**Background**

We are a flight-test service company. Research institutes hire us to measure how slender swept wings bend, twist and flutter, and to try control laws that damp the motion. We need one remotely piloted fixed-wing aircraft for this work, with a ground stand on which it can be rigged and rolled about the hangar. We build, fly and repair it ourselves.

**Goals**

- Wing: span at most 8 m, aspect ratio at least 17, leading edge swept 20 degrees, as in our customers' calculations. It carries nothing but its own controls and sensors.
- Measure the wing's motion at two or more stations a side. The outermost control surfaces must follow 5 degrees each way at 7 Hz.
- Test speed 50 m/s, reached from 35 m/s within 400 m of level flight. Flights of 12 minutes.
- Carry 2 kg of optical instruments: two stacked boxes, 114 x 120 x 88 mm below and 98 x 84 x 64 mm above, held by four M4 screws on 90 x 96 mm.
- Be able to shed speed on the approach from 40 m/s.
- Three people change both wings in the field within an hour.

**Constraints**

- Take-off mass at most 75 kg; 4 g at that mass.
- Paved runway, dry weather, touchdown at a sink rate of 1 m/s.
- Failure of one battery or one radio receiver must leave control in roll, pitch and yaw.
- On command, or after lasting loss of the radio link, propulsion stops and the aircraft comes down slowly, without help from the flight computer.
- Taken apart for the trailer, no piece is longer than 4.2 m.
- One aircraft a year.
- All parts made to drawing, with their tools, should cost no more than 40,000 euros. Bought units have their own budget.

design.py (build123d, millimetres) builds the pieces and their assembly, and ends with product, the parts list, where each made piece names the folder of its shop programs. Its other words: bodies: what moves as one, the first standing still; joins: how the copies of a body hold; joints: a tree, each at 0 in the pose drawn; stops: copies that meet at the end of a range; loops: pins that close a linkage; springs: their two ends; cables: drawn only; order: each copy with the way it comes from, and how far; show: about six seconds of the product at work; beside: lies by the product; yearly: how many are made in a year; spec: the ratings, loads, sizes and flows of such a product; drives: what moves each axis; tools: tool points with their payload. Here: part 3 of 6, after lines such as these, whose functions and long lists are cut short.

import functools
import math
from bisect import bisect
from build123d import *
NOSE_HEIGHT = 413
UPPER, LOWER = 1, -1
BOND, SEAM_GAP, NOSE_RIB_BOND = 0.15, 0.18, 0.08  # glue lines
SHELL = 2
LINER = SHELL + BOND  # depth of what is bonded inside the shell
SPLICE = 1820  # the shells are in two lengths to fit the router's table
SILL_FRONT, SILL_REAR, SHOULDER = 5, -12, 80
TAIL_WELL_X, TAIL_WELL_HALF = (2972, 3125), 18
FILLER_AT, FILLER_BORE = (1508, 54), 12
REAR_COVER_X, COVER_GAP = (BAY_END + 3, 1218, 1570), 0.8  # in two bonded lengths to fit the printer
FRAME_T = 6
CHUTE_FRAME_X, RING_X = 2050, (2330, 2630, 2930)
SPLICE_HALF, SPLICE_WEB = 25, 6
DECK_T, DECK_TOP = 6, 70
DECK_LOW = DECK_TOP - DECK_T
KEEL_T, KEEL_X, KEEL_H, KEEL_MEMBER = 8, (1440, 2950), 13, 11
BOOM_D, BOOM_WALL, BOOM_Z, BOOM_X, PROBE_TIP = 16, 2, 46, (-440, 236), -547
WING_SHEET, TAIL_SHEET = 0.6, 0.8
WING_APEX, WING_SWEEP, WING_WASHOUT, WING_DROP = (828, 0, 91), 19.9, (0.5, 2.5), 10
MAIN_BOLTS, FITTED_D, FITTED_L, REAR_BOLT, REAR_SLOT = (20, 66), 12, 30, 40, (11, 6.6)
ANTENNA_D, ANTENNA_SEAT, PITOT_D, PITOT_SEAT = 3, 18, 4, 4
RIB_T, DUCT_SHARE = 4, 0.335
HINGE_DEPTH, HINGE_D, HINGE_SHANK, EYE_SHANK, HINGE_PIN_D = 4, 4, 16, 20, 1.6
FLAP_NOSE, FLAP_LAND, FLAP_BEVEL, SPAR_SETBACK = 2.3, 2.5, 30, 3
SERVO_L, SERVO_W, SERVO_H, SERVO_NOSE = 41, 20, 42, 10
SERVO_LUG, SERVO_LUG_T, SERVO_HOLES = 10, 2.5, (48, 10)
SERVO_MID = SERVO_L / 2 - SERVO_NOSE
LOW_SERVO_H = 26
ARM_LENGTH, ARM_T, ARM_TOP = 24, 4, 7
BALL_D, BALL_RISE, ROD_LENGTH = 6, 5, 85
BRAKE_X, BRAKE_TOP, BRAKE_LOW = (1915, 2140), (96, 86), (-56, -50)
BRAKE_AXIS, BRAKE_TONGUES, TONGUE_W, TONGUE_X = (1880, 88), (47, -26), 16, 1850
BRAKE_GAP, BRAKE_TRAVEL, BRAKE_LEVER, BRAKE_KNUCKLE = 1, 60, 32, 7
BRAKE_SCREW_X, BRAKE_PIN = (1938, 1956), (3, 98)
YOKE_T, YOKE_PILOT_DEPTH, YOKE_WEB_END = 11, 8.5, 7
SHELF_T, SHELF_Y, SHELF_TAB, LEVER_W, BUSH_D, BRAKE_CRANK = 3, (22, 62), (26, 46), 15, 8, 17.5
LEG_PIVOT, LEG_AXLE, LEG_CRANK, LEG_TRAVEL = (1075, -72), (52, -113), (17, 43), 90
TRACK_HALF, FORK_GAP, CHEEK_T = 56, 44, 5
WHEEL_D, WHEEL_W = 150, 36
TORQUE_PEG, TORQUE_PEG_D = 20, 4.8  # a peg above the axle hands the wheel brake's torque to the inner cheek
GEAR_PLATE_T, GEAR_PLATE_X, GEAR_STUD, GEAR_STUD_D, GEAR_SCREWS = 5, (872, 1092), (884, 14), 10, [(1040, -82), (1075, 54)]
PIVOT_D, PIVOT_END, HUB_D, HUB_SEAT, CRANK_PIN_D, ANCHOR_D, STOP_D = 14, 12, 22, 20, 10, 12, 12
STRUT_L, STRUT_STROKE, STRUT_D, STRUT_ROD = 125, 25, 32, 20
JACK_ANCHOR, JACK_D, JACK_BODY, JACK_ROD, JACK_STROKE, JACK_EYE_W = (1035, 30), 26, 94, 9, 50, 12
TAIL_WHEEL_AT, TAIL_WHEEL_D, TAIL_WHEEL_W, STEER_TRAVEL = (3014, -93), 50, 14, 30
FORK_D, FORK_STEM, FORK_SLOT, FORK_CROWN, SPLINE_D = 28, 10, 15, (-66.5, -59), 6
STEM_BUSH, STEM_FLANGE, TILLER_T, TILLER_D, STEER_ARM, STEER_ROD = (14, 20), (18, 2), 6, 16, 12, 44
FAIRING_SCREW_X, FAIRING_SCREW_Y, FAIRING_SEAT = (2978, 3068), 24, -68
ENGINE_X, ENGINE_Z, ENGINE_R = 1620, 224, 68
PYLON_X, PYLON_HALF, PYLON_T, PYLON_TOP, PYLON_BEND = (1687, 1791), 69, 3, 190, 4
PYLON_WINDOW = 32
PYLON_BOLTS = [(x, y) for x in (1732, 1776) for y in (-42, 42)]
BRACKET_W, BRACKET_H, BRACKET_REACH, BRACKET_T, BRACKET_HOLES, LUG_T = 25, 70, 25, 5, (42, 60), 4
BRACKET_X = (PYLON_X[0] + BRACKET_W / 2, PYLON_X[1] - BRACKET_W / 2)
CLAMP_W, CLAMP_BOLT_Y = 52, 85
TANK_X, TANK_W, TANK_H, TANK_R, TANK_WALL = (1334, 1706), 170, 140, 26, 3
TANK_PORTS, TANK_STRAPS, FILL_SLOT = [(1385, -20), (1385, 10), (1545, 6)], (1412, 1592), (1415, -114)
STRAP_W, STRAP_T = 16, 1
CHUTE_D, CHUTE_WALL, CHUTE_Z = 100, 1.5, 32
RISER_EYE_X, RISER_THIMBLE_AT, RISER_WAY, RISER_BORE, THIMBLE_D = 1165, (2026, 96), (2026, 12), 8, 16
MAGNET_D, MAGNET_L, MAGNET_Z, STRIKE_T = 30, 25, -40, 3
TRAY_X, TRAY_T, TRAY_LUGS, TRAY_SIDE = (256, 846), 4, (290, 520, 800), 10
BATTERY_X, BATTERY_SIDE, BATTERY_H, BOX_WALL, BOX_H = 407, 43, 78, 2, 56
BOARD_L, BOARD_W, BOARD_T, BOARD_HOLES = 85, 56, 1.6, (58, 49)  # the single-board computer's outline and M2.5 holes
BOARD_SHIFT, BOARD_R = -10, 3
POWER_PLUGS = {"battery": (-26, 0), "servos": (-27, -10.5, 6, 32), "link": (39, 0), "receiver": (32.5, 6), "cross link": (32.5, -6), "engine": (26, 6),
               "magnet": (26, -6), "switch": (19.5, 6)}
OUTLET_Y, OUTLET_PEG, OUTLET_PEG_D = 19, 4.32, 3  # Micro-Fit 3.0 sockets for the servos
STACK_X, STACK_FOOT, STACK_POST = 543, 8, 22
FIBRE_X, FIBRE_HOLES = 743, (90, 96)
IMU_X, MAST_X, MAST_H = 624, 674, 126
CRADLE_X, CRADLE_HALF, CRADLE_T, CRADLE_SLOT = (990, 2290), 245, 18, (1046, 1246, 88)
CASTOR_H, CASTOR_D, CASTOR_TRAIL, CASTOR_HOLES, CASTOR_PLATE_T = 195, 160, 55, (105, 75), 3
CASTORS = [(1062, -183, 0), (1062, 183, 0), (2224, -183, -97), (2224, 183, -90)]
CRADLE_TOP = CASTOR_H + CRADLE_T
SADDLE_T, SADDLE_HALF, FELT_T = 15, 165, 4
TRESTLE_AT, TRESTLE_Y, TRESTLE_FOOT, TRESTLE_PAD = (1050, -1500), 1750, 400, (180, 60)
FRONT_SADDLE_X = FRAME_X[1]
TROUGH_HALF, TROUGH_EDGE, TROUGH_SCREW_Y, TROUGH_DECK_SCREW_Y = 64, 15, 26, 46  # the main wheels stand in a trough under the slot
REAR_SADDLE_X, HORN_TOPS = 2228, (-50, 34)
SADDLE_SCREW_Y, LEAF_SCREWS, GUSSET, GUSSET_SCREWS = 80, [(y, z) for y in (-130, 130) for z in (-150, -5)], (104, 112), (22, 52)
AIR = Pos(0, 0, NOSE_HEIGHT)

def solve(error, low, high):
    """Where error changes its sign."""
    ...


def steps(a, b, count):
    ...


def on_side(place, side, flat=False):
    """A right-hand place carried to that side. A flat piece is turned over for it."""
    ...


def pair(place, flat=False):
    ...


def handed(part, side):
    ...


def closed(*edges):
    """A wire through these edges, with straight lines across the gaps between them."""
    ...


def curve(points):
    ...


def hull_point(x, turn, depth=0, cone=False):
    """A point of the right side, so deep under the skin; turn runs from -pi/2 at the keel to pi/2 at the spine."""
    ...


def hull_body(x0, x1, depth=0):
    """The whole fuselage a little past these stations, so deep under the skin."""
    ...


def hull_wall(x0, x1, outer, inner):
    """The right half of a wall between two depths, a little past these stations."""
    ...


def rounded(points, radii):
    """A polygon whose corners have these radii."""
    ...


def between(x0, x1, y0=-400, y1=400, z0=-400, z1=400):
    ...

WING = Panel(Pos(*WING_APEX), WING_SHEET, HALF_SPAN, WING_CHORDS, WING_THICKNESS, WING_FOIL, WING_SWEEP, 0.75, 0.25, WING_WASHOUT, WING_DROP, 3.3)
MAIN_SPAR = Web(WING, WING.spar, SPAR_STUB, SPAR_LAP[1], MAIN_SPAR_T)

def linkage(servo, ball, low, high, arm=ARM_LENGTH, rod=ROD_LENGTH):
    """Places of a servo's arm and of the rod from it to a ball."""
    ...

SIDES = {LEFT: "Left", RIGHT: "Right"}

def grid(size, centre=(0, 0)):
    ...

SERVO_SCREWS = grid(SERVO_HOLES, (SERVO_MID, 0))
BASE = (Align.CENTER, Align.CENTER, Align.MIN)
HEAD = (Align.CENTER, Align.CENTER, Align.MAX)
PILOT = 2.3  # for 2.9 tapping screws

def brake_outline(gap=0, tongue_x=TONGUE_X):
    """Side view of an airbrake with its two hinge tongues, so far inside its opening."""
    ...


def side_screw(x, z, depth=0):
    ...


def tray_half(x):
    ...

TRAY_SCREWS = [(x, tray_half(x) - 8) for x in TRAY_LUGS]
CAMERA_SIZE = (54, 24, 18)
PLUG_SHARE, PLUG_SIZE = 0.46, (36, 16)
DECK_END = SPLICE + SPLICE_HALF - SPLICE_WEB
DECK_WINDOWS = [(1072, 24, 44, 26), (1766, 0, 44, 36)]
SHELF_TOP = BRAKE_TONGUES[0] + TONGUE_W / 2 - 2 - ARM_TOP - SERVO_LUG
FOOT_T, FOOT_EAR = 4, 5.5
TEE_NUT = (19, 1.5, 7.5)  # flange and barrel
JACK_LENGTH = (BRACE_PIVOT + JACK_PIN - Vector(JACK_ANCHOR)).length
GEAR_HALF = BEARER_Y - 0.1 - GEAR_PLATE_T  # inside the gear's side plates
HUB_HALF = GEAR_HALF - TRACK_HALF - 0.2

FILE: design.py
# bore, then half lengths and diameters from the middle outward, and the thread in both ends
SPINDLES = {
    "hub": (PIVOT_D, [(FORK_GAP / 2, HUB_D), (HUB_HALF, HUB_SEAT + 0.06)], 0),
    "pivot": (0, [(TRACK_HALF - HUB_HALF - 0.2, 16), (GEAR_HALF, PIVOT_D - 0.06), (GEAR_HALF + GEAR_PLATE_T - 0.2, PIVOT_END - 0.04)], 0),
    "anchor": (0, [(TRACK_HALF - JACK_EYE_W / 2 - 0.2, 15), (GEAR_HALF, ANCHOR_D - 0.06)], 5),
    "stop": (0, [(GEAR_HALF, STOP_D)], 5),
    "crank": (0, [(FORK_GAP / 2, CRANK_PIN_D)], 5),
}
END_CHAMFER = 0.5


def tapped_depth(thread):
    return 2.5 * thread


def spindle(bore, seats, thread):
    with BuildPart() as part:
        for half, d in seats:
            Cylinder(d / 2, 2 * half)
        ends = part.edges().filter_by(GeomType.CIRCLE).group_by(Axis.Z)
        chamfer(ends[0] + ends[-1], END_CHAMFER)
        if bore:
            Cylinder(bore / 2, 2 * seats[-1][0], mode=Mode.SUBTRACT)
        if thread:
            with Locations(*[Rot(a, 0, 0) * Pos(0, 0, seats[-1][0]) for a in (0, 180)]):
                Cylinder(thread / 2, tapped_depth(thread), align=HEAD, mode=Mode.SUBTRACT)
                Cylinder((thread - 0.8) / 2, tapped_depth(thread) + 3, align=HEAD, mode=Mode.SUBTRACT)
    return part.part


def make_leg_hub():
    return spindle(*SPINDLES["hub"])


def make_pivot_shaft():
    return spindle(*SPINDLES["pivot"])


def make_anchor_shaft():
    return spindle(*SPINDLES["anchor"])


def make_stop_rod():
    return spindle(*SPINDLES["stop"])


def make_crank_pin():
    return spindle(*SPINDLES["crank"])


SLEEVE_D, SLEEVE_BORE, SLEEVE_L = 16, ANCHOR_D + 0.2, GEAR_HALF - TRACK_HALF - JACK_EYE_W / 2 - 0.5


def make_anchor_sleeve():
    with BuildPart() as sleeve:
        Cylinder(SLEEVE_D / 2, SLEEVE_L, align=BASE)
        Cylinder(SLEEVE_BORE / 2, SLEEVE_L, align=BASE, mode=Mode.SUBTRACT)
    return sleeve.part


# ================================================================ tail wheel
FORK_END = TAIL_WHEEL_AT[1] - 5
TILLER_LOW = FORK_CROWN[1] + STEM_BUSH[1] + 0.2
FORK_TOP = TILLER_LOW + TILLER_T
STEER_SERVO = Pos(TAIL_WHEEL_AT[0] + STEER_ROD, 0, FORK_TOP - ARM_TOP)
TILLER_BALL = Vector(TAIL_WHEEL_AT[0], STEER_ARM, FORK_TOP)
STEER_CRANK, STEER_LINK = linkage(STEER_SERVO, TILLER_BALL + Vector(0, 0, BALL_RISE), 45, 135, STEER_ARM, STEER_ROD)
AXLE_SEAT, CROSS_PIN_D, CROSS_PIN_SEAT, CROSS_PIN_WAY, STEM_D = 3.97, 2, 1.98, 2.02, FORK_STEM - 0.05
FAIRING_SCREWS = [p for x in FAIRING_SCREW_X for p in pair(Pos(x, FAIRING_SCREW_Y, FAIRING_SEAT) * Rot(180, 0, 0))]
# station, half width and bottom
WHEEL_FAIRING = [(2940, 17, -68), (2962, 28, -83), (2990, 35, -98), (3020, 36, -102), (3070, 32, -92), (3118, 24, -78), (3160, 14, -67.5)]


def make_tail_wheel_fairing():
    x, lug = TAIL_WHEEL_AT[0], STEER_SERVO.position.Z - SERVO_LUG
    with BuildPart() as fairing:
        for station, half, low in WHEEL_FAIRING:
            with BuildSketch(Plane.YZ.offset(station)):
                with Locations((0, -52)):
                    Ellipse(half, -52 - low)
        loft()
        add(hull_body(WHEEL_FAIRING[0][0], WHEEL_FAIRING[-1][0], -BOND), mode=Mode.SUBTRACT)
        with BuildSketch(Plane.XY.offset(lug)):  # seat of the steering bush and the servo
            with Locations((sum(TAIL_WELL_X) / 2, 0)):
                RectangleRounded(TAIL_WELL_X[1] - TAIL_WELL_X[0] - 50, 2 * TAIL_WELL_HALF - 1, 10)
        extrude(amount=-21)
        with Locations((x, 0, lug)):
            Cone(STEM_BUSH[0], STEM_BUSH[0] - 3, FORK_CROWN[1] + STEM_BUSH[1] - 0.3 - lug, align=BASE)
        with Locations(STEER_SERVO * Pos(SERVO_MID, 0, 0)):
            Box(SERVO_L + 0.6, SERVO_W + 0.6, LOW_SERVO_H + 0.5, align=HEAD, mode=Mode.SUBTRACT)
        with Locations(*[STEER_SERVO * Pos(u, v, -SERVO_LUG) for u, v in SERVO_SCREWS]):
            Cylinder(PILOT / 2, 20, mode=Mode.SUBTRACT)
        with BuildSketch(Plane.XY.offset(FORK_CROWN[0] - 0.5)):
            with Locations((x, 0)):
                RectangleRounded(TAIL_WHEEL_D + 6, 41, 16)
        extrude(amount=-50, mode=Mode.SUBTRACT)
        with Locations((x, 0, FORK_CROWN[1] + STEM_FLANGE[1])):
            Cylinder(FORK_D / 2 + 0.6, 20, align=HEAD, mode=Mode.SUBTRACT)
            Cylinder(STEM_BUSH[0] / 2 + 0.08, 2 * STEM_BUSH[1], mode=Mode.SUBTRACT)
        with Locations((x, 0, TAIL_WHEEL_AT[1])):  # way for the axle
            Cylinder(3, 120, rotation=(90, 0, 0), mode=Mode.SUBTRACT)
        with Locations(*FAIRING_SCREWS):
            Cylinder(1.7, 24, mode=Mode.SUBTRACT)
            Cylinder(3.2, 30, align=BASE, mode=Mode.SUBTRACT)
    return fairing.part

def make_fairing_block(side):
    """A strip inside the shell, into which the tail wheel's fairing is screwed."""
    x0, x1 = FAIRING_SCREW_X[0] - 7, FAIRING_SCREW_X[1] + 7
    with BuildPart() as block:
        add(between(x0, x1, FAIRING_SCREW_Y - 4.5, FAIRING_SCREW_Y + 6, FAIRING_SEAT, FAIRING_SEAT + 18))
        add(hull_body(x0, x1, LINER), mode=Mode.INTERSECT)
        with Locations(*FAIRING_SCREWS[1::2]):
            Cylinder(PILOT / 2, 40, mode=Mode.SUBTRACT)
    return handed(block.part, side)


def make_tail_fork():
    with BuildPart() as fork:
        with BuildSketch(Plane.XZ):
            Polygon((0, FORK_END), (FORK_D / 2, FORK_END), (FORK_D / 2, FORK_CROWN[1]), (STEM_D / 2, FORK_CROWN[1]),
                    (STEM_D / 2, FORK_TOP - END_CHAMFER), (STEM_D / 2 - END_CHAMFER, FORK_TOP), (0, FORK_TOP), align=None)
        revolve(axis=Axis.Z)
        with Locations((0, 0, FORK_CROWN[0])):
            Box(FORK_D + 2, FORK_SLOT, 40, align=HEAD, mode=Mode.SUBTRACT)
        with Locations((0, 0, TILLER_LOW + TILLER_T / 2)):
            Cylinder(CROSS_PIN_WAY / 2, FORK_D, rotation=(0, 90, 0), mode=Mode.SUBTRACT)
        with Locations((0, 0, TAIL_WHEEL_AT[1])):
            Cylinder(AXLE_SEAT / 2, FORK_D + 2, rotation=(90, 0, 0), mode=Mode.SUBTRACT)
    return fork.part


def make_tiller():
    """It is pinned to the fork's stem and keeps that in its bush, so that the servo bears the steering torque only."""
    with BuildPart() as tiller:
        with BuildSketch():
            add(rounded([(-TILLER_D / 2, -TILLER_D / 2), (TILLER_D / 2, -TILLER_D / 2), (TILLER_D / 2, 5), (3, STEER_ARM + 4), (-3, STEER_ARM + 4),
                         (-TILLER_D / 2, 5)], [5, 5, 5, 3, 3, 5]))
            Circle(FORK_STEM / 2, mode=Mode.SUBTRACT)
            with Locations((0, STEER_ARM)):
                Circle(1.5, mode=Mode.SUBTRACT)
        extrude(amount=TILLER_T / 2, both=True)
        Cylinder(CROSS_PIN_SEAT / 2, TILLER_D + 2, rotation=(0, 90, 0), mode=Mode.SUBTRACT)
    return tiller.part


# ================================================================ airbrakes
BRAKE_SCREWS = [side_screw(x, z) for z in BRAKE_TONGUES for x in BRAKE_SCREW_X]
BRAKE_ARM_W = TONGUE_W - 4
LEVER_AT = (BRAKE_AXIS[0] - BRAKE_LEVER * math.sin(math.radians(BRAKE_TRAVEL / 2)), BRAKE_AXIS[1] - BRAKE_LEVER * math.cos(math.radians(BRAKE_TRAVEL / 2)),
            BRAKE_TONGUES[0] + BRAKE_ARM_W / 2)
BRAKE_SERVO = Pos(BRAKE_AXIS[0] + ROD_LENGTH - 2, 42, SHELF_TOP + SERVO_LUG) * Rot(0, 0, 180)
# The short crank swings from near one dead centre to near the other, so that the leverage is greatest with the brake fully open.
BRAKE_ARM, BRAKE_ROD = linkage(BRAKE_SERVO, Vector(LEVER_AT) + Vector(0, 0, BALL_RISE), -90, -12, BRAKE_CRANK)
BRAKE_PIN_Z = sum(BRAKE_TONGUES) / 2 - BRAKE_PIN[1] / 2


@functools.cache
def brake_skin():
    with BuildPart() as skin:
        add(hull_wall(TONGUE_X, BRAKE_X[1], 0, SHELL))
        with BuildSketch(Plane.XZ):
            add(brake_outline(BRAKE_GAP))
        extrude(amount=-200, mode=Mode.INTERSECT)
    return skin.part


def make_airbrake(side):
    with BuildPart() as panel:
        add(brake_skin())
        add(between(TONGUE_X - 1, BRAKE_AXIS[0] + 3), mode=Mode.SUBTRACT)
        with Locations(*BRAKE_SCREWS):
            Cylinder(1.7, 8, mode=Mode.SUBTRACT)
    return handed(panel.part, side)


def make_airbrake_yoke(side):
    """Both hinge arms of an airbrake; the upper one has the lever for its link, and a web from the lever's eye to the bridge."""
    (x, y), x0, x1 = BRAKE_AXIS, BRAKE_SCREW_X[0] - 8, BRAKE_SCREW_X[1] + 8
    with BuildPart() as yoke:
        add(hull_wall(TONGUE_X, BRAKE_X[1], SHELL + 0.03, SHELL + YOKE_T))
        add(between(x0, x1, 0, 200, BRAKE_TONGUES[1] - 9, BRAKE_TONGUES[0] + 9), mode=Mode.INTERSECT)
        for z in BRAKE_TONGUES:
            with BuildSketch(Plane.XY.offset(z)):
                with Locations(BRAKE_AXIS):
                    Circle(BRAKE_KNUCKLE)
                Polygon((x, y - 6), (x0 + 8, y - 7), (x0 + 8, y + 2), (x, y + 6), align=None)
                if z == BRAKE_TONGUES[0]:
                    SlotCenterPoint(((x + LEVER_AT[0]) / 2, (y + LEVER_AT[1]) / 2), LEVER_AT[:2], LEVER_W)
                    Polygon((LEVER_AT[0], LEVER_AT[1] - LEVER_W / 2), (x1, y - YOKE_WEB_END), (x1, y), (x, y), align=None)
            extrude(amount=BRAKE_ARM_W / 2, both=True)
        with Locations(BRAKE_AXIS):
            Cylinder(BRAKE_PIN[0] / 2 + 0.12, 200, mode=Mode.SUBTRACT)
        with Locations(LEVER_AT):
            Cylinder(BUSH_D / 2 + 0.1, 2 * BRAKE_ARM_W + 2, mode=Mode.SUBTRACT)
        with Locations(*BRAKE_SCREWS):
            Cylinder(PILOT / 2, SHELL + YOKE_PILOT_DEPTH, align=HEAD, mode=Mode.SUBTRACT)
    return handed(yoke.part, side)


def make_hinge_block(side):
    """The fixed half of an airbrake's hinges; two fittings of it lie flush in the skin."""
    (x, y), x0 = BRAKE_AXIS, SPLICE + SPLICE_HALF
    low, high = BRAKE_TONGUES[1] - BRAKE_ARM_W, BRAKE_TONGUES[0] + BRAKE_ARM_W
    with BuildPart() as block:
        add(between(x0, x - 15, y - 10, y + 20, low, high))
        for z in BRAKE_TONGUES:
            for k in (-1, 1):
                with BuildSketch(Plane.XY.offset(z + k * (BRAKE_ARM_W / 2 + 0.3))):
                    with Locations(BRAKE_AXIS):
                        Circle(4.5)
                    Polygon((x0, y - 8), (x, y - 4.5), (x, y + 4.5), (x0, y + 4.5), align=None)
                extrude(amount=k * (BRAKE_ARM_W / 2 - 0.3))
        add(hull_body(x0, x, LINER), mode=Mode.INTERSECT)
        with BuildPart() as fittings:
            add(hull_wall(TONGUE_X, BRAKE_X[1], 0, SHELL + 2))
            with BuildSketch(Plane.XZ):
                add(brake_outline(BRAKE_GAP))
            extrude(amount=-200, mode=Mode.INTERSECT)
            add(between(TONGUE_X, x - 15), mode=Mode.INTERSECT)
        with Locations(BRAKE_AXIS):
            Cylinder(BRAKE_PIN[0] / 2 + 0.05, 200, mode=Mode.SUBTRACT)
    return handed(block.part, side)


def make_hinge_pin():
    with BuildPart() as pin:
        Cylinder(BRAKE_PIN[0] / 2, BRAKE_PIN[1], align=BASE)
    return pin.part


def make_servo_shelf():
    x0, x1, (x, y, _), (inner, outer), (a, b) = DECK_END, CHUTE_FRAME_X - FRAME_T / 2, BRAKE_SERVO.position, SHELF_Y, SHELF_TAB
    with BuildPart() as shelf:
        with BuildSketch():
            add(rounded([(x0, inner), (x1, inner), (x1, a), (x1 + FRAME_T, a), (x1 + FRAME_T, b), (x1, b), (x1, outer), (x - 40, outer), (x0, b)],
                        [2, 0, 0, 0, 0, 0, 2, 20, 2]))
            with Locations((x - SERVO_MID, y)):
                Rectangle(SERVO_L + 0.4, SERVO_W + 0.4, mode=Mode.SUBTRACT)
                with GridLocations(*SERVO_HOLES, 2, 2):
                    Circle(1.5, mode=Mode.SUBTRACT)
        extrude(amount=SHELF_T / 2, both=True)
    return shelf.part


# ================================================================ engine mount and tank
LUG_LOW = ENGINE_Z - LUG_T
PYLON_HOLES = [(x, LUG_LOW - down) for x in BRACKET_X for down in BRACKET_HOLES]


def make_pylon():
    with BuildPart() as pylon:
        with BuildSketch(Plane.YZ.offset(PYLON_X[0])):
            for inset, mode in ((0, Mode.ADD), (PYLON_T, Mode.SUBTRACT)):
                half, low, r = PYLON_HALF - inset, DECK_TOP + inset, PYLON_BEND + PYLON_T - inset
                add(rounded([(-half, low), (half, low), (half, PYLON_TOP), (-half, PYLON_TOP)], [r, r, 0, 0]), mode=mode)
        extrude(amount=PYLON_X[1] - PYLON_X[0])
        with BuildSketch(Plane.XY.offset(DECK_TOP)):
            with Locations(*PYLON_BOLTS):
                Circle(3.3)
            with Locations(DECK_WINDOWS[1][:2]):
                Circle(PYLON_WINDOW / 2)
        extrude(amount=PYLON_T, mode=Mode.SUBTRACT)
        with BuildSketch(Plane.XZ):
            with Locations(*PYLON_HOLES):
                Circle(2.25)
        extrude(amount=PYLON_HALF, both=True, mode=Mode.SUBTRACT)
    return pylon.part


def make_engine_bracket():
    with BuildPart() as bracket:
        with BuildSketch(Plane.YZ):
            Rectangle(BRACKET_REACH, BRACKET_T, align=Align.MIN)
            Rectangle(BRACKET_T, BRACKET_H, align=Align.MIN)
        extrude(amount=BRACKET_W / 2, both=True)
        with Locations(*[(0, 0, z) for z in BRACKET_HOLES]):
            Cylinder(2.25, 4 * BRACKET_T, rotation=(90, 0, 0), mode=Mode.SUBTRACT)
        with Locations((0, CLAMP_BOLT_Y - PYLON_HALF, 0)):
            Cylinder(2.25, 4 * BRACKET_T, mode=Mode.SUBTRACT)
    return bracket.part


TANK_AT = Pos(sum(TANK_X) / 2, 0, DECK_LOW - TANK_H / 2)


def tank_body(inset=0):
    with BuildPart() as body:
        Box(TANK_X[1] - TANK_X[0] - 2 * inset, TANK_W - 2 * inset, TANK_H - 2 * inset)
        fillet(body.edges(), TANK_R - inset)
    return body.part


def make_tank():
    with BuildPart() as tank:
        add(tank_body())
        add(tank_body(TANK_WALL), mode=Mode.SUBTRACT)
        with Locations(*[(x - TANK_AT.position.X, y, TANK_H / 2) for x, y in TANK_PORTS]):
            Cylinder(4, 4 * TANK_WALL, mode=Mode.SUBTRACT)
    return tank.part


# ================================================================ payload bay
BOARD_POSTS = grid(BOARD_HOLES, (BOARD_SHIFT, 0))
BATTERY_PITCH = BATTERY_SIDE + BOX_WALL + 0.2
BATTERIES = grid((BATTERY_PITCH, BATTERY_PITCH), (BATTERY_X, 0))
BOX_HALF = BATTERY_PITCH + BOX_WALL / 2
BOX_SCREWS = [(BATTERY_X + k * (BOX_HALF + 5), 0) for k in (-1, 1)]
SOCKETS = [Pos(BATTERY_X + dx, k * BOX_HALF, 38) * Rot(-90 * k, 0, 0) for dx in (0, 39) for k in (-1, 1)]
TRAY_WINDOWS = [(x, k * y) for x, y in ((480, 62), (668, 84), (832, 78)) for k in (-1, 1)]
IMU_HOLES, MAST_HOLES = grid((30, 48), (IMU_X, 0))[::3], [(MAST_X - 4, k * 29) for k in (-1, 1)]
AIR_DATA_X = 296
AIR_DATA_HOLES = grid((52, 44), (AIR_DATA_X, 0))[::3]


def make_tray():
    edge = [(x, tray_half(x)) for x in steps(*TRAY_X, 8)]
    with BuildPart() as tray:
        with BuildSketch():
            with BuildLine():
                Spline(*edge)
                Line(edge[-1], (edge[-1][0], -edge[-1][1]))
                Spline(*[(x, -y) for x, y in edge[::-1]])
                Line((edge[0][0], -edge[0][1]), edge[0])
            make_face()
            with Locations(*[(x, k * y) for x, y in ((TRAY_X[0], 100), (TRAY_X[1], 152)) for k in (-1, 1)]):
                RectangleRounded(42, 60, 6, mode=Mode.SUBTRACT)
            for holes, d in (([(x, k * y) for x, y in TRAY_SCREWS for k in (-1, 1)] + IMU_HOLES + AIR_DATA_HOLES, 3.4), (grid(FIBRE_HOLES, (FIBRE_X, 0)), 4.5),
                             (BOX_SCREWS + MAST_HOLES, 3), ([(STACK_X + x, y) for x, y in BOARD_POSTS], 2.5), (TRAY_WINDOWS, 20)):
                with Locations(*holes):
                    Circle(d / 2, mode=Mode.SUBTRACT)
            with Locations(*[(x, k * (BOX_HALF + STRAP_T / 2)) for x, _ in BATTERIES[::2] for k in (-1, 1)]):
                SlotOverall(STRAP_W + 5, TRAY_T, mode=Mode.SUBTRACT)
        extrude(amount=TRAY_T / 2, both=True)
    return tray.part


def make_battery_box():
    with BuildPart() as box:
        with BuildSketch():
            RectangleRounded(2 * BOX_HALF, 2 * BOX_HALF, 4)
        extrude(amount=BOX_H)
        with BuildSketch():
            SlotOverall(2 * BOX_HALF + 22, 14)
            with Locations(*[(x - BATTERY_X, y) for x, y in BOX_SCREWS]):
                Circle(1.7, mode=Mode.SUBTRACT)
        extrude(amount=4)
        with BuildSketch(Plane.XY.offset(BOX_WALL)):
            with GridLocations(BATTERY_PITCH, BATTERY_PITCH, 2, 2):
                RectangleRounded(BATTERY_PITCH - BOX_WALL, BATTERY_PITCH - BOX_WALL, 2)
        extrude(amount=BOX_H, mode=Mode.SUBTRACT)
    return box.part


GPS_X, GPS_D = MAST_X - 20, 48


def make_gps_mast():
    with BuildPart() as mast:
        with BuildSketch():
            with Locations((-3, 0)):
                RectangleRounded(16, 70, 4)
            with Locations(*[(x - MAST_X, y) for x, y in MAST_HOLES]):
                Circle(1.7, mode=Mode.SUBTRACT)
        extrude(amount=4)
        with BuildSketch():
            RectangleRounded(9, 14, 2)
        extrude(amount=MAST_H)
        with Locations((GPS_X - MAST_X, 0, MAST_H)):
            Cylinder(GPS_D / 2 + 1, 3, align=HEAD)
    return mast.part


def make_board():
    """The bare outline that the interface board and the servo power boards share with the computer."""
    with BuildPart() as board:
        with BuildSketch():
            RectangleRounded(BOARD_L, BOARD_W, BOARD_R)
            with Locations(*BOARD_POSTS):
                Circle(1.35, mode=Mode.SUBTRACT)
        extrude(amount=BOARD_T)
    return board.part


def make_power_board():
    with BuildPart() as board:
        add(make_board())
        with Locations(*[(x, side * (OUTLET_Y + OUTLET_PEG), BOARD_T) for x in POWER_PLUGS["servos"] for side in SIDES]):
            Hole(OUTLET_PEG_D / 2)
    return board.part


# ================================================================ cradle
DECK_FACE = CRADLE_TOP - NOSE_HEIGHT
CASTOR_BOLTS = [p for x, y, _ in CASTORS for p in grid(CASTOR_HOLES, (x, y))]
EYE_BOLTS = [CASTOR_BOLTS[0], CASTOR_BOLTS[5]]
SUNK_BOLTS = [p for p in CASTOR_BOLTS if p not in EYE_BOLTS]
SADDLES = {FRONT_SADDLE_X: HORN_TOPS[0], REAR_SADDLE_X: HORN_TOPS[1]}
GUSSET_X = REAR_SADDLE_X - SADDLE_T
DECK_SCREWS = [(x + k * SADDLE_T / 2, j * SADDLE_SCREW_Y) for x in SADDLES for k in (-1, 1) for j in (-1, 1)] + [(GUSSET_X - s, 0) for s in GUSSET_SCREWS]
WOOD_PILOT, WOOD_DEPTH = 2.8, 33
TROUGH_LOW, TROUGH_X = LEG_PIVOT[1] + LEG_AXLE[1] - WHEEL_D / 2, (CRADLE_SLOT[0] - TROUGH_EDGE, CRADLE_SLOT[1] + TROUGH_EDGE)
TROUGH_SCREWS, TROUGH_DECK_SCREWS = ([(x, side * y) for x in TROUGH_X for side in SIDES] for y in (TROUGH_SCREW_Y, TROUGH_DECK_SCREW_Y))


def make_cradle_deck():
    with BuildPart() as deck:
        with BuildSketch():
            with Locations((sum(CRADLE_X) / 2, 0)):
                RectangleRounded(CRADLE_X[1] - CRADLE_X[0], 2 * CRADLE_HALF, 3)
            with Locations((sum(CRADLE_SLOT[:2]) / 2, 0)):
                RectangleRounded(CRADLE_SLOT[1] - CRADLE_SLOT[0], 2 * CRADLE_SLOT[2], 16, mode=Mode.SUBTRACT)
            with Locations(*EYE_BOLTS):
                Circle(4.25, mode=Mode.SUBTRACT)
        extrude(amount=-CRADLE_T)
        with Locations(*SUNK_BOLTS):
            CounterSinkHole(4.25, 8.96, CRADLE_T, 90)
        with Locations(*[Pos(x, y, -CRADLE_T) * Rot(180, 0, 0) for x, y in DECK_SCREWS], *[Pos(x, y) for x, y in TROUGH_DECK_SCREWS]):
            CounterSinkHole(2.25, 4, CRADLE_T, 90)
    return deck.part


def make_trough_end():
    top = DECK_FACE - CRADLE_T
    with BuildPart() as end:
        with BuildSketch():
            with Locations((0, (top + TROUGH_LOW) / 2)):
                Rectangle(2 * TROUGH_HALF, top - TROUGH_LOW)
        extrude(amount=CRADLE_T / 2, both=True)
        with Locations(*[(side * y, z) for side in SIDES for y, z in ((TROUGH_SCREW_Y, TROUGH_LOW), (TROUGH_DECK_SCREW_Y, top))]):
            Cylinder(WOOD_PILOT / 2, 2 * WOOD_DEPTH, rotation=(90, 0, 0), mode=Mode.SUBTRACT)
    return end.part


def make_trough_floor():
    with BuildPart() as floor:
        with BuildSketch():
            with Locations((sum(TROUGH_X) / 2, 0)):
                RectangleRounded(TROUGH_X[1] - TROUGH_X[0] + 2 * TROUGH_EDGE, 2 * TROUGH_HALF, 3)
        extrude(amount=-CRADLE_T)
        with Locations(*TROUGH_SCREWS):
            CounterSinkHole(2.25, 4, CRADLE_T, 90)
    return floor.part


def saddle_line(x, felt):
    """The top edge of a saddle from right to left: horn, bed and horn; with felt, the face of its lining."""
    flat = lambda turn, out: Vector(*tuple(hull_point(x + SADDLE_T / 2, turn, -out))[1:])

    def horn_at(turn):
        out = (flat(turn, FELT_T) - flat(turn, 0)).normalized()
        r = (SADDLE_HALF - flat(turn, FELT_T).X) / (1 + out.X)
        return flat(turn, FELT_T) + out * r, r

    end = solve(lambda a: horn_at(a)[0].Y + horn_at(a)[1] - SADDLES[x], -1, 0.2)
    centre, r = horn_at(end)
    bed = [flat(a, FELT_T - felt) for a in steps(-math.pi / 2, end, 10)]
    horn = [centre + Vector(r + felt, 0), centre + Vector(0, r + felt), bed[-1]]
    left = lambda points: [Vector(-p.X, p.Y) for p in points]
    return [Edge.make_three_point_arc(*horn), curve(bed[::-1] + left(bed[1:])), Edge.make_three_point_arc(*left(horn[::-1]))]


def make_saddle(x, face_holes=None):
    """One of a saddle's two leaves; the rear saddle's leaves are screwed together, face_holes "sunk" or "pilot"."""
    with BuildPart() as leaf:
        with BuildSketch():
            add(Face(closed(*saddle_line(x, 0), Edge.make_line((-SADDLE_HALF, DECK_FACE), (SADDLE_HALF, DECK_FACE)))))
        extrude(amount=SADDLE_T / 2, both=True)
        with Locations(*[(k * SADDLE_SCREW_Y, DECK_FACE) for k in (-1, 1)]):
            Cylinder(WOOD_PILOT / 2, 2 * WOOD_DEPTH, rotation=(90, 0, 0), mode=Mode.SUBTRACT)
        if face_holes == "sunk":
            with Locations(*[Pos(y, z, -SADDLE_T / 2) * Rot(180, 0, 0) for y, z in LEAF_SCREWS]):
                CounterSinkHole(2.25, 4, SADDLE_T, 90)
        elif face_holes == "pilot":
            with Locations(*LEAF_SCREWS):
                Cylinder(WOOD_PILOT / 2, SADDLE_T, mode=Mode.SUBTRACT)
    return leaf.part


def make_gusset():
    with BuildPart() as gusset:
        with BuildSketch():
            Polygon((0, 0), (0, GUSSET[1]), (-4, GUSSET[1]), (-GUSSET[0], 4), (-GUSSET[0], 0), align=None)
        extrude(amount=CRADLE_T / 2, both=True)
        with Locations(*[(-s, 0) for s in GUSSET_SCREWS]):
            Cylinder(WOOD_PILOT / 2, 2 * WOOD_DEPTH, rotation=(90, 0, 0), mode=Mode.SUBTRACT)
    return gusset.part


# The trestle's pad reaches from the main spar aft, just clear of a wing that is bolted on
TRESTLE_H = math.floor(NOSE_HEIGHT + WING_APEX[2] + min(
    WING.height(x, y, LOWER, WING_SHEET)
    for x, y in grid(TRESTLE_PAD, (MAIN_SPAR.face_x(TRESTLE_Y, -1) + TRESTLE_PAD[0] / 2, TRESTLE_Y)))) - 1


def make_trestle_leaf(face):
    """One of the trestle's two crossed leaves, with its slot open at the upper or the lower edge."""
    foot, top, high = TRESTLE_FOOT / 2, TRESTLE_PAD[0] / 2, TRESTLE_H - SADDLE_T - FELT_T
    with BuildPart() as leaf:
        with BuildSketch():
            Polygon((-foot, 0), (foot, 0), (top, high), (-top, high), align=None)
            with Locations((0, high if face == UPPER else 0)):
                RectangleRounded(SADDLE_T + 2 * BOND, high + 6, 3, mode=Mode.SUBTRACT)
        extrude(amount=SADDLE_T / 2, both=True)
    return leaf.part


def make_trestle_pad(thickness):
    """The trestle's top, or the felt on it."""
    with BuildPart() as pad:
        Box(*TRESTLE_PAD, thickness, align=BASE)
    return pad.part


# ================================================================ bought parts
def turned(points):
    """A body of revolution about z from (radius, z) points."""
    with BuildPart() as body:
        with BuildSketch(Plane.XZ):
            Polygon(*points, align=None)
        revolve(axis=Axis.Z)
    return body.part


def make_screw(kind, d, length):
    """Socket cap, button head, countersunk, tapping and wood screws."""
    r = d / 2
    cap, button = {2.5: 4.5, 3: 5.5, 4: 7, 5: 8.5, 6: 10, 10: 16}.get(d, 0) / 2, 0.95 * d
    head = {"cap": [(r, 0), (cap, 0), (cap, 0.9 * d), (cap - 0.1 * d, d), (0, d)],
            "button": [(r, 0), (button, 0), (button, 0.08 * d), (0.8 * d, 0.3 * d), (0.4 * d, 0.55 * d), (0, 0.55 * d)],
            "sunk": [(r, -0.62 * d), (1.12 * d, 0), (0, 0)],
            "wood": [(r, -r), (d, 0), (0, 0)],
            "tapping": [(r, 0), (button, 0), (button, 0.48 * d), (0.62 * d, 0.83 * d), (0, 0.83 * d)]}[kind]
    tip = [(0, -length), (0.1 * d, -length), (r, 0.8 * d - length)] if kind in ("wood", "tapping") else [(0, -length), (r - 0.1 * d, -length),
            (r, 0.1 * d - length)]
    with BuildPart() as screw:
        add(turned(tip + head))
        with BuildSketch(Plane.XY.offset(head[-1][1])):
            if kind in ("wood", "tapping"):
                Rectangle(d, 0.22 * d)
                Rectangle(0.22 * d, d)
            else:
                RegularPolygon((0.4 if kind == "cap" else 0.31) * d, 6, major_radius=False)
        extrude(amount=-0.4 * d, mode=Mode.SUBTRACT)
    return screw.part


def make_lock_nut(d):
    flats, hexagon, height = {3: (5.5, 2.4, 4), 4: (7, 3.2, 5), 5: (8, 4.7, 6.2), 6: (10, 5.2, 7), 8: (13, 6.8, 9.2), 10: (16, 8.4, 11.4)}[d]
    with BuildPart() as nut:
        with BuildSketch():
            RegularPolygon(flats / 2, 6, major_radius=False)
        extrude(amount=hexagon)
        Cylinder(0.45 * flats, height, align=BASE)
        Cylinder(d / 2, height, align=BASE, mode=Mode.SUBTRACT)
    return nut.part


WASHERS = {6: (6.4, 12, 1.6), 10: (10.5, 20, 2)}


def make_washer(d):
    bore, outside, thickness = WASHERS[d]
    return turned([(bore / 2, 0), (outside / 2, 0), (outside / 2, thickness), (bore / 2, thickness)])


FITTED_THREAD = 16


def make_fitted_bolt():
    """ISO 7379 shoulder screw."""
    r, end = FITTED_D / 2 - 0.02, FITTED_L + FITTED_THREAD
    with BuildPart() as bolt:
        add(turned([(0, -end), (4, -end), (5, 1 - end), (5, -FITTED_L), (r - 0.5, -FITTED_L), (r, 0.5 - FITTED_L), (r, 0), (9, 0), (9, 8), (8, 9), (0, 9)]))
        with BuildSketch(Plane.XY.offset(9)):
            RegularPolygon(3, 6, major_radius=False)
        extrude(amount=-5, mode=Mode.SUBTRACT)
    return bolt.part


def make_tee_nut():
    flange, thickness, barrel = TEE_NUT
    return turned([(3, -thickness), (flange / 2, -thickness), (flange / 2, 0), (barrel / 2, 0), (barrel / 2, DECK_T - 0.5), (3, DECK_T - 0.5)])


def make_thimble():
    with BuildPart() as thimble:
        Cylinder(THIMBLE_D / 2, KEEL_T)
        Hole(4)
        fillet(thimble.edges().filter_by(GeomType.CIRCLE).group_by(SortBy.RADIUS)[0], 3.5)
    return thimble.part


def make_stem_bush():
    (outside, length), (flange, thickness), r = STEM_BUSH, STEM_FLANGE, FORK_STEM / 2
    return turned([(r, 0), (flange / 2, 0), (flange / 2, thickness), (outside / 2, thickness), (outside / 2, length - 0.5), (outside / 2 - 0.5, length),
                   (r, length)])


def make_dowel(d, length):
    return turned([(0, 0), (0.4 * d, 0), (d / 2, 0.1 * d), (d / 2, length - 0.1 * d), (0.4 * d, length), (0, length)])


def make_insert(d, length):
    return turned([(d / 2, 0), (d / 2 + 0.5, 0), (d / 2 + 0.5, -length), (d / 2, -length)])


def make_lever_bush():
    return turned([(1.5, 0), (BUSH_D / 2, 0), (BUSH_D / 2, -BRAKE_ARM_W), (1.5, -BRAKE_ARM_W)])


def make_round_plug(bore, length):
    return turned([(0, 0), (bore / 2 - 0.08, 0), (bore / 2 - 0.08, length - 0.5), (bore / 2 - 0.6, length), (0, length)])


def make_spacer(length):
    with BuildPart() as spacer:
        with BuildSketch():
            RegularPolygon(2.25, 6, major_radius=False)
        extrude(amount=length)
        Cylinder(1.25, 6, align=HEAD)
        with Locations((0, 0, length)):
            Cylinder(1.25, 6, align=HEAD, mode=Mode.SUBTRACT)
    return spacer.part


def make_servo(height=SERVO_H):
    """Standard servo case, lugs on 48 x 10; its shaft points to +z."""
    with BuildPart() as servo:
        with BuildSketch():
            with Locations((SERVO_MID, 0)):
                RectangleRounded(SERVO_L, SERVO_W, 2)
        extrude(amount=-height)
        with BuildSketch(Plane.XY.offset(-SERVO_LUG)):
            with Locations((SERVO_MID, 0)):
                RectangleRounded(SERVO_HOLES[0] + 6, SERVO_W - 2, 2)
            with Locations(*SERVO_SCREWS):
                Circle(1.7, mode=Mode.SUBTRACT)
        extrude(amount=SERVO_LUG_T)
        Cylinder(SPLINE_D / 2 + 0.03, 8, align=HEAD, mode=Mode.SUBTRACT)
    return servo.part


def make_servo_arm(length=ARM_LENGTH):
    with BuildPart() as arm:
        with BuildSketch(Plane.XY.offset(ARM_TOP)):
            Circle(6.5)
            Polygon((0, -5), (length, -3.5), (length, 3.5), (0, 5), align=None)
            with Locations((length, 0)):
                Circle(3.5)
                Circle(1.5, mode=Mode.SUBTRACT)
        extrude(amount=-ARM_T)
        add(turned([(0, -7.8), (SPLINE_D / 2, -7.8), (SPLINE_D / 2, 0.1), (5, 0.1), (5, ARM_TOP - 1), (0, ARM_TOP - 1)]))
    return arm.part


def make_ball_stud():
    with BuildPart() as stud:
        with BuildSketch():
            RegularPolygon(2.5, 6, major_radius=False)
        extrude(amount=1.2)
        Cylinder(1.5, 2 * ARM_T - 0.4)
        with Locations((0, 0, BALL_RISE)):
            Sphere(BALL_D / 2)
    return stud.part


def make_pushrod(length=ROD_LENGTH):
    with BuildPart() as rod:
        with Locations((length / 2, 0, 0)):
            Cylinder(1.5, length - 8, rotation=(0, 90, 0))
        with Locations((11, 0, 0), (length - 11, 0, 0)):
            Cylinder(2.2, 14, rotation=(0, 90, 0))
        with Locations((0, 0, 0), (length, 0, 0)):
            Cylinder(BALL_D / 2 + 1.3, 3.6)
            Sphere(BALL_D / 2 + 0.03, mode=Mode.SUBTRACT)
    return rod.part


def make_hinge_fork():
    """The fixed half of a hinge point, with the pin."""
    with BuildPart() as fork:
        with BuildSketch(Plane.XZ):
            Circle(2.1)
            Rectangle(2.9, 2.4, align=(Align.MIN, Align.CENTER))
        extrude(amount=2.7, both=True)
        Box(4.5, 2.5, 5, mode=Mode.SUBTRACT)
        Cylinder(HINGE_PIN_D / 2, 5.4, rotation=(90, 0, 0))
        with Locations((2.5, 0, 0)):
            Cylinder(HINGE_D / 2, HINGE_SHANK - 2.5, rotation=(0, 90, 0), align=BASE)
    return fork.part


def make_hinge_eye():
    with BuildPart() as eye:
        with BuildSketch(Plane.XZ):
            Circle(2.1)
            Rectangle(2.6, 2.2, align=(Align.MIN, Align.CENTER))
            Circle(HINGE_PIN_D / 2 + 0.03, mode=Mode.SUBTRACT)
        extrude(amount=1.2, both=True)
        with Locations((FLAP_NOSE, 0, 0)):
            Cylinder(HINGE_D / 2, EYE_SHANK - FLAP_NOSE, rotation=(0, 90, 0), align=BASE)
    return eye.part


def make_case(length, width, height, radius=3, holes=(), thread=3):
    """A plain housing that stands on z = 0, with tapped holes in its foot."""
    with BuildPart() as case:
        with BuildSketch():
            RectangleRounded(length, width, radius)
        extrude(amount=height)
        chamfer(case.edges().group_by(Axis.Z)[-1], min(radius, height) / 3)
        if holes:
            with Locations(*holes):
                Cylinder(thread / 2, 9, align=BASE, mode=Mode.SUBTRACT)
    return case.part


def make_root_plug():
    with BuildPart() as plug:
        Box(*PLUG_SIZE, 18)
        with Locations((0, 0, RIB_T / 2)):
            Box(PLUG_SIZE[0] + 10, PLUG_SIZE[1] + 4, 2, align=BASE)
    return plug.part


def make_camera():
    with BuildPart() as camera:
        Box(*CAMERA_SIZE, align=BASE)
        with Locations((-10, 0, CAMERA_SIZE[2])):
            Cylinder(8, 4, align=BASE)
            with Locations((0, 0, 3)):
                Cylinder(5, 2, align=BASE, mode=Mode.SUBTRACT)
    return camera.part


FIBRE_SIZES = [(114, 120, 88), (98, 84, 64)]
FIBRE_PORTS = [(y, z) for y in (-27, -9, 9, 27) for z in (24, 46)]


def make_interrogator(level):
    length, width, height = FIBRE_SIZES[level]
    with BuildPart() as unit:
        add(make_case(length, width, height, 5, () if level else grid(FIBRE_HOLES), 4))
        with Locations(*[(length / 2, y, height - 70 + z + 6 * level) for y, z in FIBRE_PORTS]):
            Cylinder(4.5, 14, rotation=(0, 90, 0), align=BASE)
    return unit.part


def make_air_data_computer():
    with BuildPart() as unit:
        add(make_case(68, 58, 48, 3, [(x - AIR_DATA_X, y) for x, y in AIR_DATA_HOLES]))
        with Locations((-16, 0, 48)):
            Box(18, 44, 18, align=BASE)
            with GridLocations(1, 9, 1, 5):
                Cylinder(2, 30, align=BASE)
    return unit.part


def make_computer():
    with BuildPart() as board:
        add(make_board())
        for x, y, length, width, height in ((33, 19, 18, 14, 15), (33, 1, 18, 14, 15), (32, -17, 21, 16, 13), (-10, 24.5, 50, 5, 8), (-12, 2, 15, 15, 8)):
            with Locations((x, y, BOARD_T)):
                Box(length, width, height, align=BASE)
    return board.part


def make_battery_socket():
    with BuildPart() as socket:
        Box(16, 24, 8, align=BASE)
        chamfer(socket.edges().filter_by(Axis.Z), 2)
    return socket.part


def make_switch():
    with BuildPart() as switch:
        add(turned([(0, -34), (9.5, -34), (9.5, 0), (11.5, 0), (11.5, 1.5), (9, 3), (0, 3)]))
        Box(9, 2, 8, align=BASE, mode=Mode.SUBTRACT)
    return switch.part


def make_strap(width, height, low_radius):
    """A strap as it lies round what it holds, the middle of its upper run on z = 0."""
    with BuildPart() as strap:
        with BuildSketch(Plane.YZ):
            for out, mode in ((STRAP_T, Mode.ADD), (0, Mode.SUBTRACT)):
                half = width / 2 + out
                add(rounded([(-half, -height - out), (half, -height - out), (half, out), (-half, out)], [low_radius + out] * 2 + [0.3 + out] * 2), mode=mode)
        extrude(amount=STRAP_W / 2, both=True)
    return strap.part


def make_whip(height, foot=DECK_T):
    return turned([(0, -foot), (3, -foot), (3, 0), (6, 0), (6, 8), (3, 10), (3, 40), (1.2, 44), (1.2, height), (0, height)])


def make_tip_antenna():
    return turned([(0, -ANTENNA_SEAT), (ANTENNA_D / 2, -ANTENNA_SEAT), (ANTENNA_D / 2, 112), (0, 112)])


def make_backup_pitot():
    with BuildPart() as pitot:
        with Locations((0, 0, -PITOT_SEAT)):
            Cylinder(PITOT_D / 2, 34 + PITOT_SEAT, align=BASE)
        with Locations((4, 0, 34)):
            Cylinder(2.5, 110, rotation=(0, -90, 0), align=BASE)
    return pitot.part


def make_blade_antenna():
    with BuildPart() as blade:
        with BuildSketch():
            Ellipse(15, 4)
        with BuildSketch(Plane.XY.offset(40)):
            with Locations((2, 0)):
                Ellipse(8, 2)
        loft()
    return blade.part


def make_radio():
    with BuildPart() as radio:
        Box(58, 32, 12, align=BASE)
        with Locations((20, 0, 12)):
            Cylinder(4.5, 86, align=BASE)
    return radio.part


def make_probe():
    tip = BOOM_X[0] - PROBE_TIP
    return turned([(0, 20), (BOOM_D / 2 - BOOM_WALL - 0.05, 20), (BOOM_D / 2 - BOOM_WALL - 0.05, 0), (BOOM_D / 2, 0), (BOOM_D / 2, -12), (3, -26),
                   (3, 4 - tip), (1, -tip), (0, -tip)])


def make_magnet():
    return turned([(0, 0), (MAGNET_D / 2, 0), (MAGNET_D / 2, -MAGNET_L), (0, -MAGNET_L)])


def make_parachute(length):
    r = CHUTE_D / 2 - CHUTE_WALL
    return turned([(0, 0), (r - 14, 0), (r, 14), (r, length - 14), (r - 14, length), (0, length)])


def make_hose_fitting(shank):
    low = -TANK_WALL - 0.3
    return turned([(2, -8), (shank / 2 - 1, -8), (shank / 2 + 0.8, low), (shank / 2, low), (shank / 2, 0), (7, 0), (7, 5), (3.5, 5), (3.5, 18), (2, 18)])


def make_filler():
    return turned([(2, -14), (3.5, -14), (3.5, -8), (FILLER_BORE / 2 - 0.1, -8), (FILLER_BORE / 2 - 0.1, 1.5), (5, 2.2), (2, 2.2)])


def make_canister(d, length):
    """A round fuel unit on a foot, lying along x, with a nipple at each end."""
    with BuildPart() as unit:
        with Locations((0, 0, d / 2 + 2)):
            Cylinder(d / 2, length, rotation=(0, 90, 0))
            Cylinder(3, length + 20, rotation=(0, 90, 0))
        Box(0.5 * length, 0.7 * d, d / 3, align=BASE)
        with BuildSketch():
            SlotCenterToCenter(d + 2 * FOOT_EAR, 10, rotation=90)
            with GridLocations(1, d + 2 * FOOT_EAR, 1, 2):
                Circle(1.7, mode=Mode.SUBTRACT)
        extrude(amount=FOOT_T)
    return unit.part


def ram_body(eye, bore, width, d, length, rod, stroke):
    """The body of an actuator or a strut, along x from its eye; a collar on its rod meets both ends of the bore."""
    gland = length - 6
    with BuildPart() as body:
        with Locations(Rot(0, 90, 0)):
            add(turned([(0, eye - 1), (6, eye - 1), (d / 2, eye + 6), (d / 2, length - 3), (d / 2 - 2, length), (rod / 2 + 0.03, length),
                        (rod / 2 + 0.03, gland), (rod / 2 + 2.1, gland), (rod / 2 + 2.1, gland - stroke - 8), (0, gland - stroke - 8)]))
        Cylinder(eye, width, rotation=(90, 0, 0))
        Cylinder(bore / 2, width, rotation=(90, 0, 0), mode=Mode.SUBTRACT)
    return body.part


def ram_rod(eye, width, length, rod, centres, play=0):
    collar = length - 6 - play
    with BuildPart() as part:
        with Locations(Rot(0, 90, 0)):
            add(turned([(0, collar - 8), (rod / 2 + 2, collar - 8), (rod / 2 + 2, collar), (rod / 2, collar), (rod / 2, centres - eye - 4),
                        (4, centres - eye + 2), (0, centres - eye + 2)]))
        with Locations((centres, 0, 0)):
            Cylinder(eye, width, rotation=(90, 0, 0))
            Cylinder(CRANK_PIN_D / 2 + 0.03, width, rotation=(90, 0, 0), mode=Mode.SUBTRACT)
    return part.part


def make_retract_body():
    return ram_body(10, ANCHOR_D, JACK_EYE_W, JACK_D, JACK_BODY, JACK_ROD, JACK_STROKE)


def make_retract_rod():
    return ram_rod(8.5, JACK_EYE_W, JACK_BODY, JACK_ROD, JACK_LENGTH, 0.2)

STRUT_BODY = STRUT_L - STRUT_STROKE - 15


def make_strut_body():
    return ram_body(8, CRANK_PIN_D + 0.06, FORK_GAP - 0.4, STRUT_D, STRUT_BODY, STRUT_ROD, STRUT_STROKE)


def make_strut_rod():
    return ram_rod(8, FORK_GAP - 0.4, STRUT_BODY, STRUT_ROD, STRUT_L)


def make_wheel_axle():
    half = FORK_GAP / 2
    with BuildPart() as axle:
        add(turned([(2.5, -half), (28, -half), (28, -9), (6, -9), (6, 16.2), (9, 16.2), (9, half), (2.5, half), (2.5, half - 11), (0, half - 11),
                    (0, 11 - half), (2.5, 11 - half)]))
        with Locations((TORQUE_PEG, 0, -half)):
            Cylinder(TORQUE_PEG_D / 2, CHEEK_T, align=HEAD)
    return axle.part


def make_wheel_hub():
    return turned([(6.04, -8.8), (28.5, -8.8), (28.5, -16), (42, -16), (42, 16), (37, 16), (34, 6), (14, 6), (12, 16), (6.04, 16)])


def make_tyre(d, width, rim):
    with BuildPart() as tyre:
        with BuildSketch(Plane.XZ):
            add(rounded([(rim, -width / 2), (d / 2, -width / 2), (d / 2, width / 2), (rim, width / 2)], [2, 0.4 * width, 0.4 * width, 2]))
        revolve(axis=Axis.Z)
    return tyre.part


def make_tail_wheel():
    with BuildPart() as wheel:
        add(make_tyre(TAIL_WHEEL_D, TAIL_WHEEL_W - 1, 12))
        Cylinder(13, TAIL_WHEEL_W - 5)
        Cylinder(8, TAIL_WHEEL_W - 2)
        Cylinder(4.04, 2 * TAIL_WHEEL_W, mode=Mode.SUBTRACT)
    return wheel.part


def make_tail_wheel_sleeve():
    """The inner rings of the tail wheel's two ball bearings, with the tube between them and a spacer at each end."""
    half, face = FORK_SLOT / 2 - 0.05, TAIL_WHEEL_W / 2 - 0.9
    return turned([(2.01, -half), (5.5, -half), (5.5, -face), (4, -face), (4, face), (5.5, face), (5.5, half), (2.01, half)])


def make_castor_plate():
    with BuildPart() as plate:
        with BuildSketch():
            RectangleRounded(CASTOR_HOLES[0] + 24, CASTOR_HOLES[1] + 24, 10)
            with GridLocations(*CASTOR_HOLES, 2, 2):
                Circle(4.5, mode=Mode.SUBTRACT)
        extrude(amount=-CASTOR_PLATE_T)
        add(turned([(0, 0), (40, 0), (40, -12), (10, -12), (10, -19.1), (16, -19.1), (16, -23), (0, -23)]))
    return plate.part


CASTOR_DROP = CASTOR_H - CASTOR_D / 2


def make_castor_fork():
    with BuildPart() as fork:
        with BuildSketch(Plane.XZ):
            add(rounded([(-36, -18), (CASTOR_TRAIL - 14, -CASTOR_DROP - 16), (CASTOR_TRAIL + 18, -CASTOR_DROP - 16), (CASTOR_TRAIL + 4, -18)], [0, 14, 14, 0]))
        extrude(amount=28, both=True)
        with Locations((0, 0, -19)):
            Box(200, 50, 200, align=HEAD, mode=Mode.SUBTRACT)
        with Locations((0, 0, -12.1)):
            Cylinder(43, 6.9, align=HEAD)
        Cylinder(10.05, 50, mode=Mode.SUBTRACT)
        with Locations((CASTOR_TRAIL, 0, -CASTOR_DROP)):
            Cylinder(6, 59, rotation=(90, 0, 0))
    return fork.part


def make_castor_hub():
    return turned([(6.05, -24.8), (12, -24.8), (16, -16), (48, -9), (52, -19), (56, -19), (56, 19), (52, 19), (48, 9), (16, 16), (12, 24.8), (6.05, 24.8)])


def make_eye_bolt(d, length):
    with BuildPart() as bolt:
        add(turned([(0, -length), (d / 2, -length), (d / 2, 0), (1.25 * d, 0), (d, 0.75 * d), (0, 0.75 * d)]))
        with Locations((0, 0, 2.25 * d)):
            Torus(1.75 * d, d / 2, rotation=(90, 0, 0))
    return bolt.part


def make_felt(x):
    with BuildPart() as felt:
        with BuildSketch():
            add(Face(closed(*saddle_line(x, FELT_T), *[e.reversed() for e in saddle_line(x, 0)[::-1]])))
        extrude(amount=SADDLE_T, both=True)
    return felt.part


# ---------------------------------------------------------------- turbojet
def make_engine_intake():
    with BuildPart() as intake:
        add(turned([(42, 0), (56, 0), (64, 6), (ENGINE_R, 18), (ENGINE_R, 24), (ENGINE_R - 2, 24), (ENGINE_R - 2, 28), (ENGINE_R, 28), (ENGINE_R, 48),
                    (66, 48), (66, 41), (47, 41), (38, 33), (34, 20), (35, 8)]))
        with Locations((0, -ENGINE_R - 1, 34)):  # lead and fuel connector
            Box(46, 6, 14)
    return intake.part


def make_engine_case():
    return turned([(ENGINE_R, 48), (ENGINE_R, 184), (66, 191), (60, 196), (47, 196), (47, 194.5), (59.5, 194.5), (66.8, 184), (66.8, 48)])


def make_engine_nozzle():
    with BuildPart() as nozzle:
        add(turned([(47, 196), (47, 248), (36, 306), (35, 306), (46, 248), (46, 196)]))
        add(turned([(0, 228), (26, 228), (18, 268), (0, 296)]))
        with PolarLocations(34, 3):
            with Locations((0, 0, 238)):
                Box(24.6, 1.5, 14)
    return nozzle.part


def make_engine_stator():
    """Vaned diffuser, shaft tunnel and turbine guide vanes."""
    with BuildPart() as stator:
        add(turned([(14, 48.2), (60, 48.2), (60, 56), (19, 56), (19, 186), (27, 186), (27, 207), (14, 207)]))
        with PolarLocations(55, 15):
            with Locations((0, 0, 41)):
                Box(1.6, 17, 8, rotation=(0, 0, -25), align=BASE)
        with PolarLocations(36.2, 17):
            with Locations((0, 0, 201)):
                Box(18.9, 1.2, 11, rotation=(40, 0, 0))
    return stator.part


def make_engine_combustor():
    with BuildPart() as combustor:
        add(turned([(26, 186), (26, 76), (30, 72), (54, 72), (58, 76), (58, 172), (46, 192), (45, 192), (57, 172), (57, 76.5), (53.5, 73), (30.5, 73),
                    (27, 76.5), (27, 186)]))
        for z, d, count in ((96, 4, 12), (124, 7, 12), (150, 9, 12)):
            with PolarLocations(57, count, z):
                with Locations((0, 0, z)):
                    Cylinder(d / 2, 8, rotation=(0, 90, 0), mode=Mode.SUBTRACT)
    return combustor.part


def make_engine_bearing():
    return turned([(6.03, 0), (8.5, 0), (8.5, 0.6), (11.5, 0.6), (11.5, 0), (14, 0), (14, 8), (11.5, 8), (11.5, 7.4), (8.5, 7.4), (8.5, 8), (6.03, 8)])


def make_engine_rotor():
    with BuildPart() as rotor:
        with BuildSketch(Plane.XZ):
            Polygon((8, 13), (33.6, 13), (33.6, 20), (37.6, 33.2), (46, 41.4), (46, 47), (8, 47), align=None)
        blade = extrude(amount=0.5, both=True, mode=Mode.PRIVATE)
        with PolarLocations(0, 12):
            add(blade)
        add(turned([(0, 2), (7, 4), (11, 12), (15, 28), (27, 41), (46.5, 46), (46.5, 47.6), (8, 47.6), (8, 49.9), (6, 49.9), (6, 205.1), (8, 205.1), (8, 210),
                    (27, 210), (27, 222), (8, 225), (0, 225)]))
        with PolarLocations(35.7, 23):
            with Locations((0, 0, 216)):
                Box(19, 1.4, 12, rotation=(-40, 0, 0))
    return rotor.part


def make_engine_starter():
    with BuildPart() as starter:
        add(turned([(0, -82), (7, -80), (12, -74), (14, -66), (14, -60), (18, -60), (18, -6), (9, 0), (0, 0)]))
        with PolarLocations(31, 3):
            with Locations((0, 0, 0)):
                Box(30, 3, 8, align=HEAD)
    return starter.part


SCREEN = [(18, -56), (31, -47), (42, -34), (50, -19), (54, -4)]


def make_screen_frame():
    with BuildPart() as frame:
        with BuildSketch(Plane.XZ):
            Polygon(*[(r + 0.6, z - 0.6) for r, z in SCREEN], *[(r + 2.6, z - 2) for r, z in SCREEN[::-1]], align=None)
        rib = extrude(amount=2, both=True, mode=Mode.PRIVATE)
        with PolarLocations(0, 4, 45):
            add(rib)
        add(turned([(18, -62), (21, -62), (23, -56.7), (18, -56.7)]))
        add(turned([(54.5, -6), (58, -6), (58, 0), (52, 0), (52, -3), (54.5, -3)]))
    return frame.part


def make_screen():
    with BuildPart() as screen:
        add(turned([*[(r + 0.3, z) for r, z in SCREEN], (SCREEN[-1][0], -3), (SCREEN[-1][0] - 1, -3),
                    *[(r - 0.3 * (r > 18), z + 0.9) for r, z in SCREEN[-2::-1]]]))
        with BuildSketch(Plane.XZ):
            for (r0, z0), (r1, z1) in zip(SCREEN, SCREEN[1:]):
                with Locations(((r0 + r1) / 2, (z0 + z1) / 2)):
                    Rectangle(math.hypot(r1 - r0, z1 - z0) - 2.5, 5, rotation=math.degrees(math.atan2(z1 - z0, r1 - r0)))
        slots = revolve(axis=Axis.Z, revolution_arc=7, mode=Mode.PRIVATE)
        with PolarLocations(0, 28):
            add(slots, mode=Mode.SUBTRACT)
    return screen.part


def make_engine_clamp():
    """The engine's perforated mounting band with its two lugs; x points down."""
    mid, length = sum(PYLON_X) / 2 - ENGINE_X, PYLON_X[1] - PYLON_X[0]
    with BuildPart() as clamp:
        add(turned([(ENGINE_R, mid - CLAMP_W / 2), (ENGINE_R + 1.5, mid - CLAMP_W / 2), (ENGINE_R + 1.5, mid + CLAMP_W / 2), (ENGINE_R, mid + CLAMP_W / 2)]))
        for dz, width in ((-17, 8), (0, 14), (17, 8)):
            with Locations(*[Rot(0, 0, a + half) * Pos(ENGINE_R, 0, mid + dz) for half in (0, 180) for a in range(-69, 70, 23)]):
                Box(8, 19, width, mode=Mode.SUBTRACT)
        with Locations(*[(LUG_T / 2, k * (PYLON_HALF + BRACKET_REACH / 2 - 0.3), mid) for k in (-1, 1)]):
            Box(LUG_T, BRACKET_REACH, length)
        with Locations(*[(0, k * CLAMP_BOLT_Y, x - ENGINE_X) for k in (-1, 1) for x in BRACKET_X]):
            Cylinder(2.25, 20, rotation=(0, 90, 0), mode=Mode.SUBTRACT)
    return clamp.part


# ================================================================ places, in aircraft axes; pairs go left, right
def copies(part, places):
    return [AIR * place * part for place in places]


def upright(x, y, z):
    """A place for a flat piece that stands fore and aft."""
    return Pos(x, y, z) * Rot(90, 0, 0)


def aft(x, y=0, z=0):
    return Pos(x, y, z) * Rot(0, 90, 0)


def outboard(x, y, z):
    return pair(Pos(x, y, z) * Rot(-90, 0, 0))


def skin_place(panel, side):
    return AIR * on_side(panel.place * panel.mould.location, side)


def on_panel(panel, side):
    return AIR * on_side(panel.place, side)


DOWN = Rot(180, 0, 0)
FRONT_COVER_AT = Pos(1000, 930, 0)
REAR_COVER_AT, ENGINE_COVER_AT = (Pos(x, 1080, -SHOULDER - COVER_GAP) for x in (900, 960))
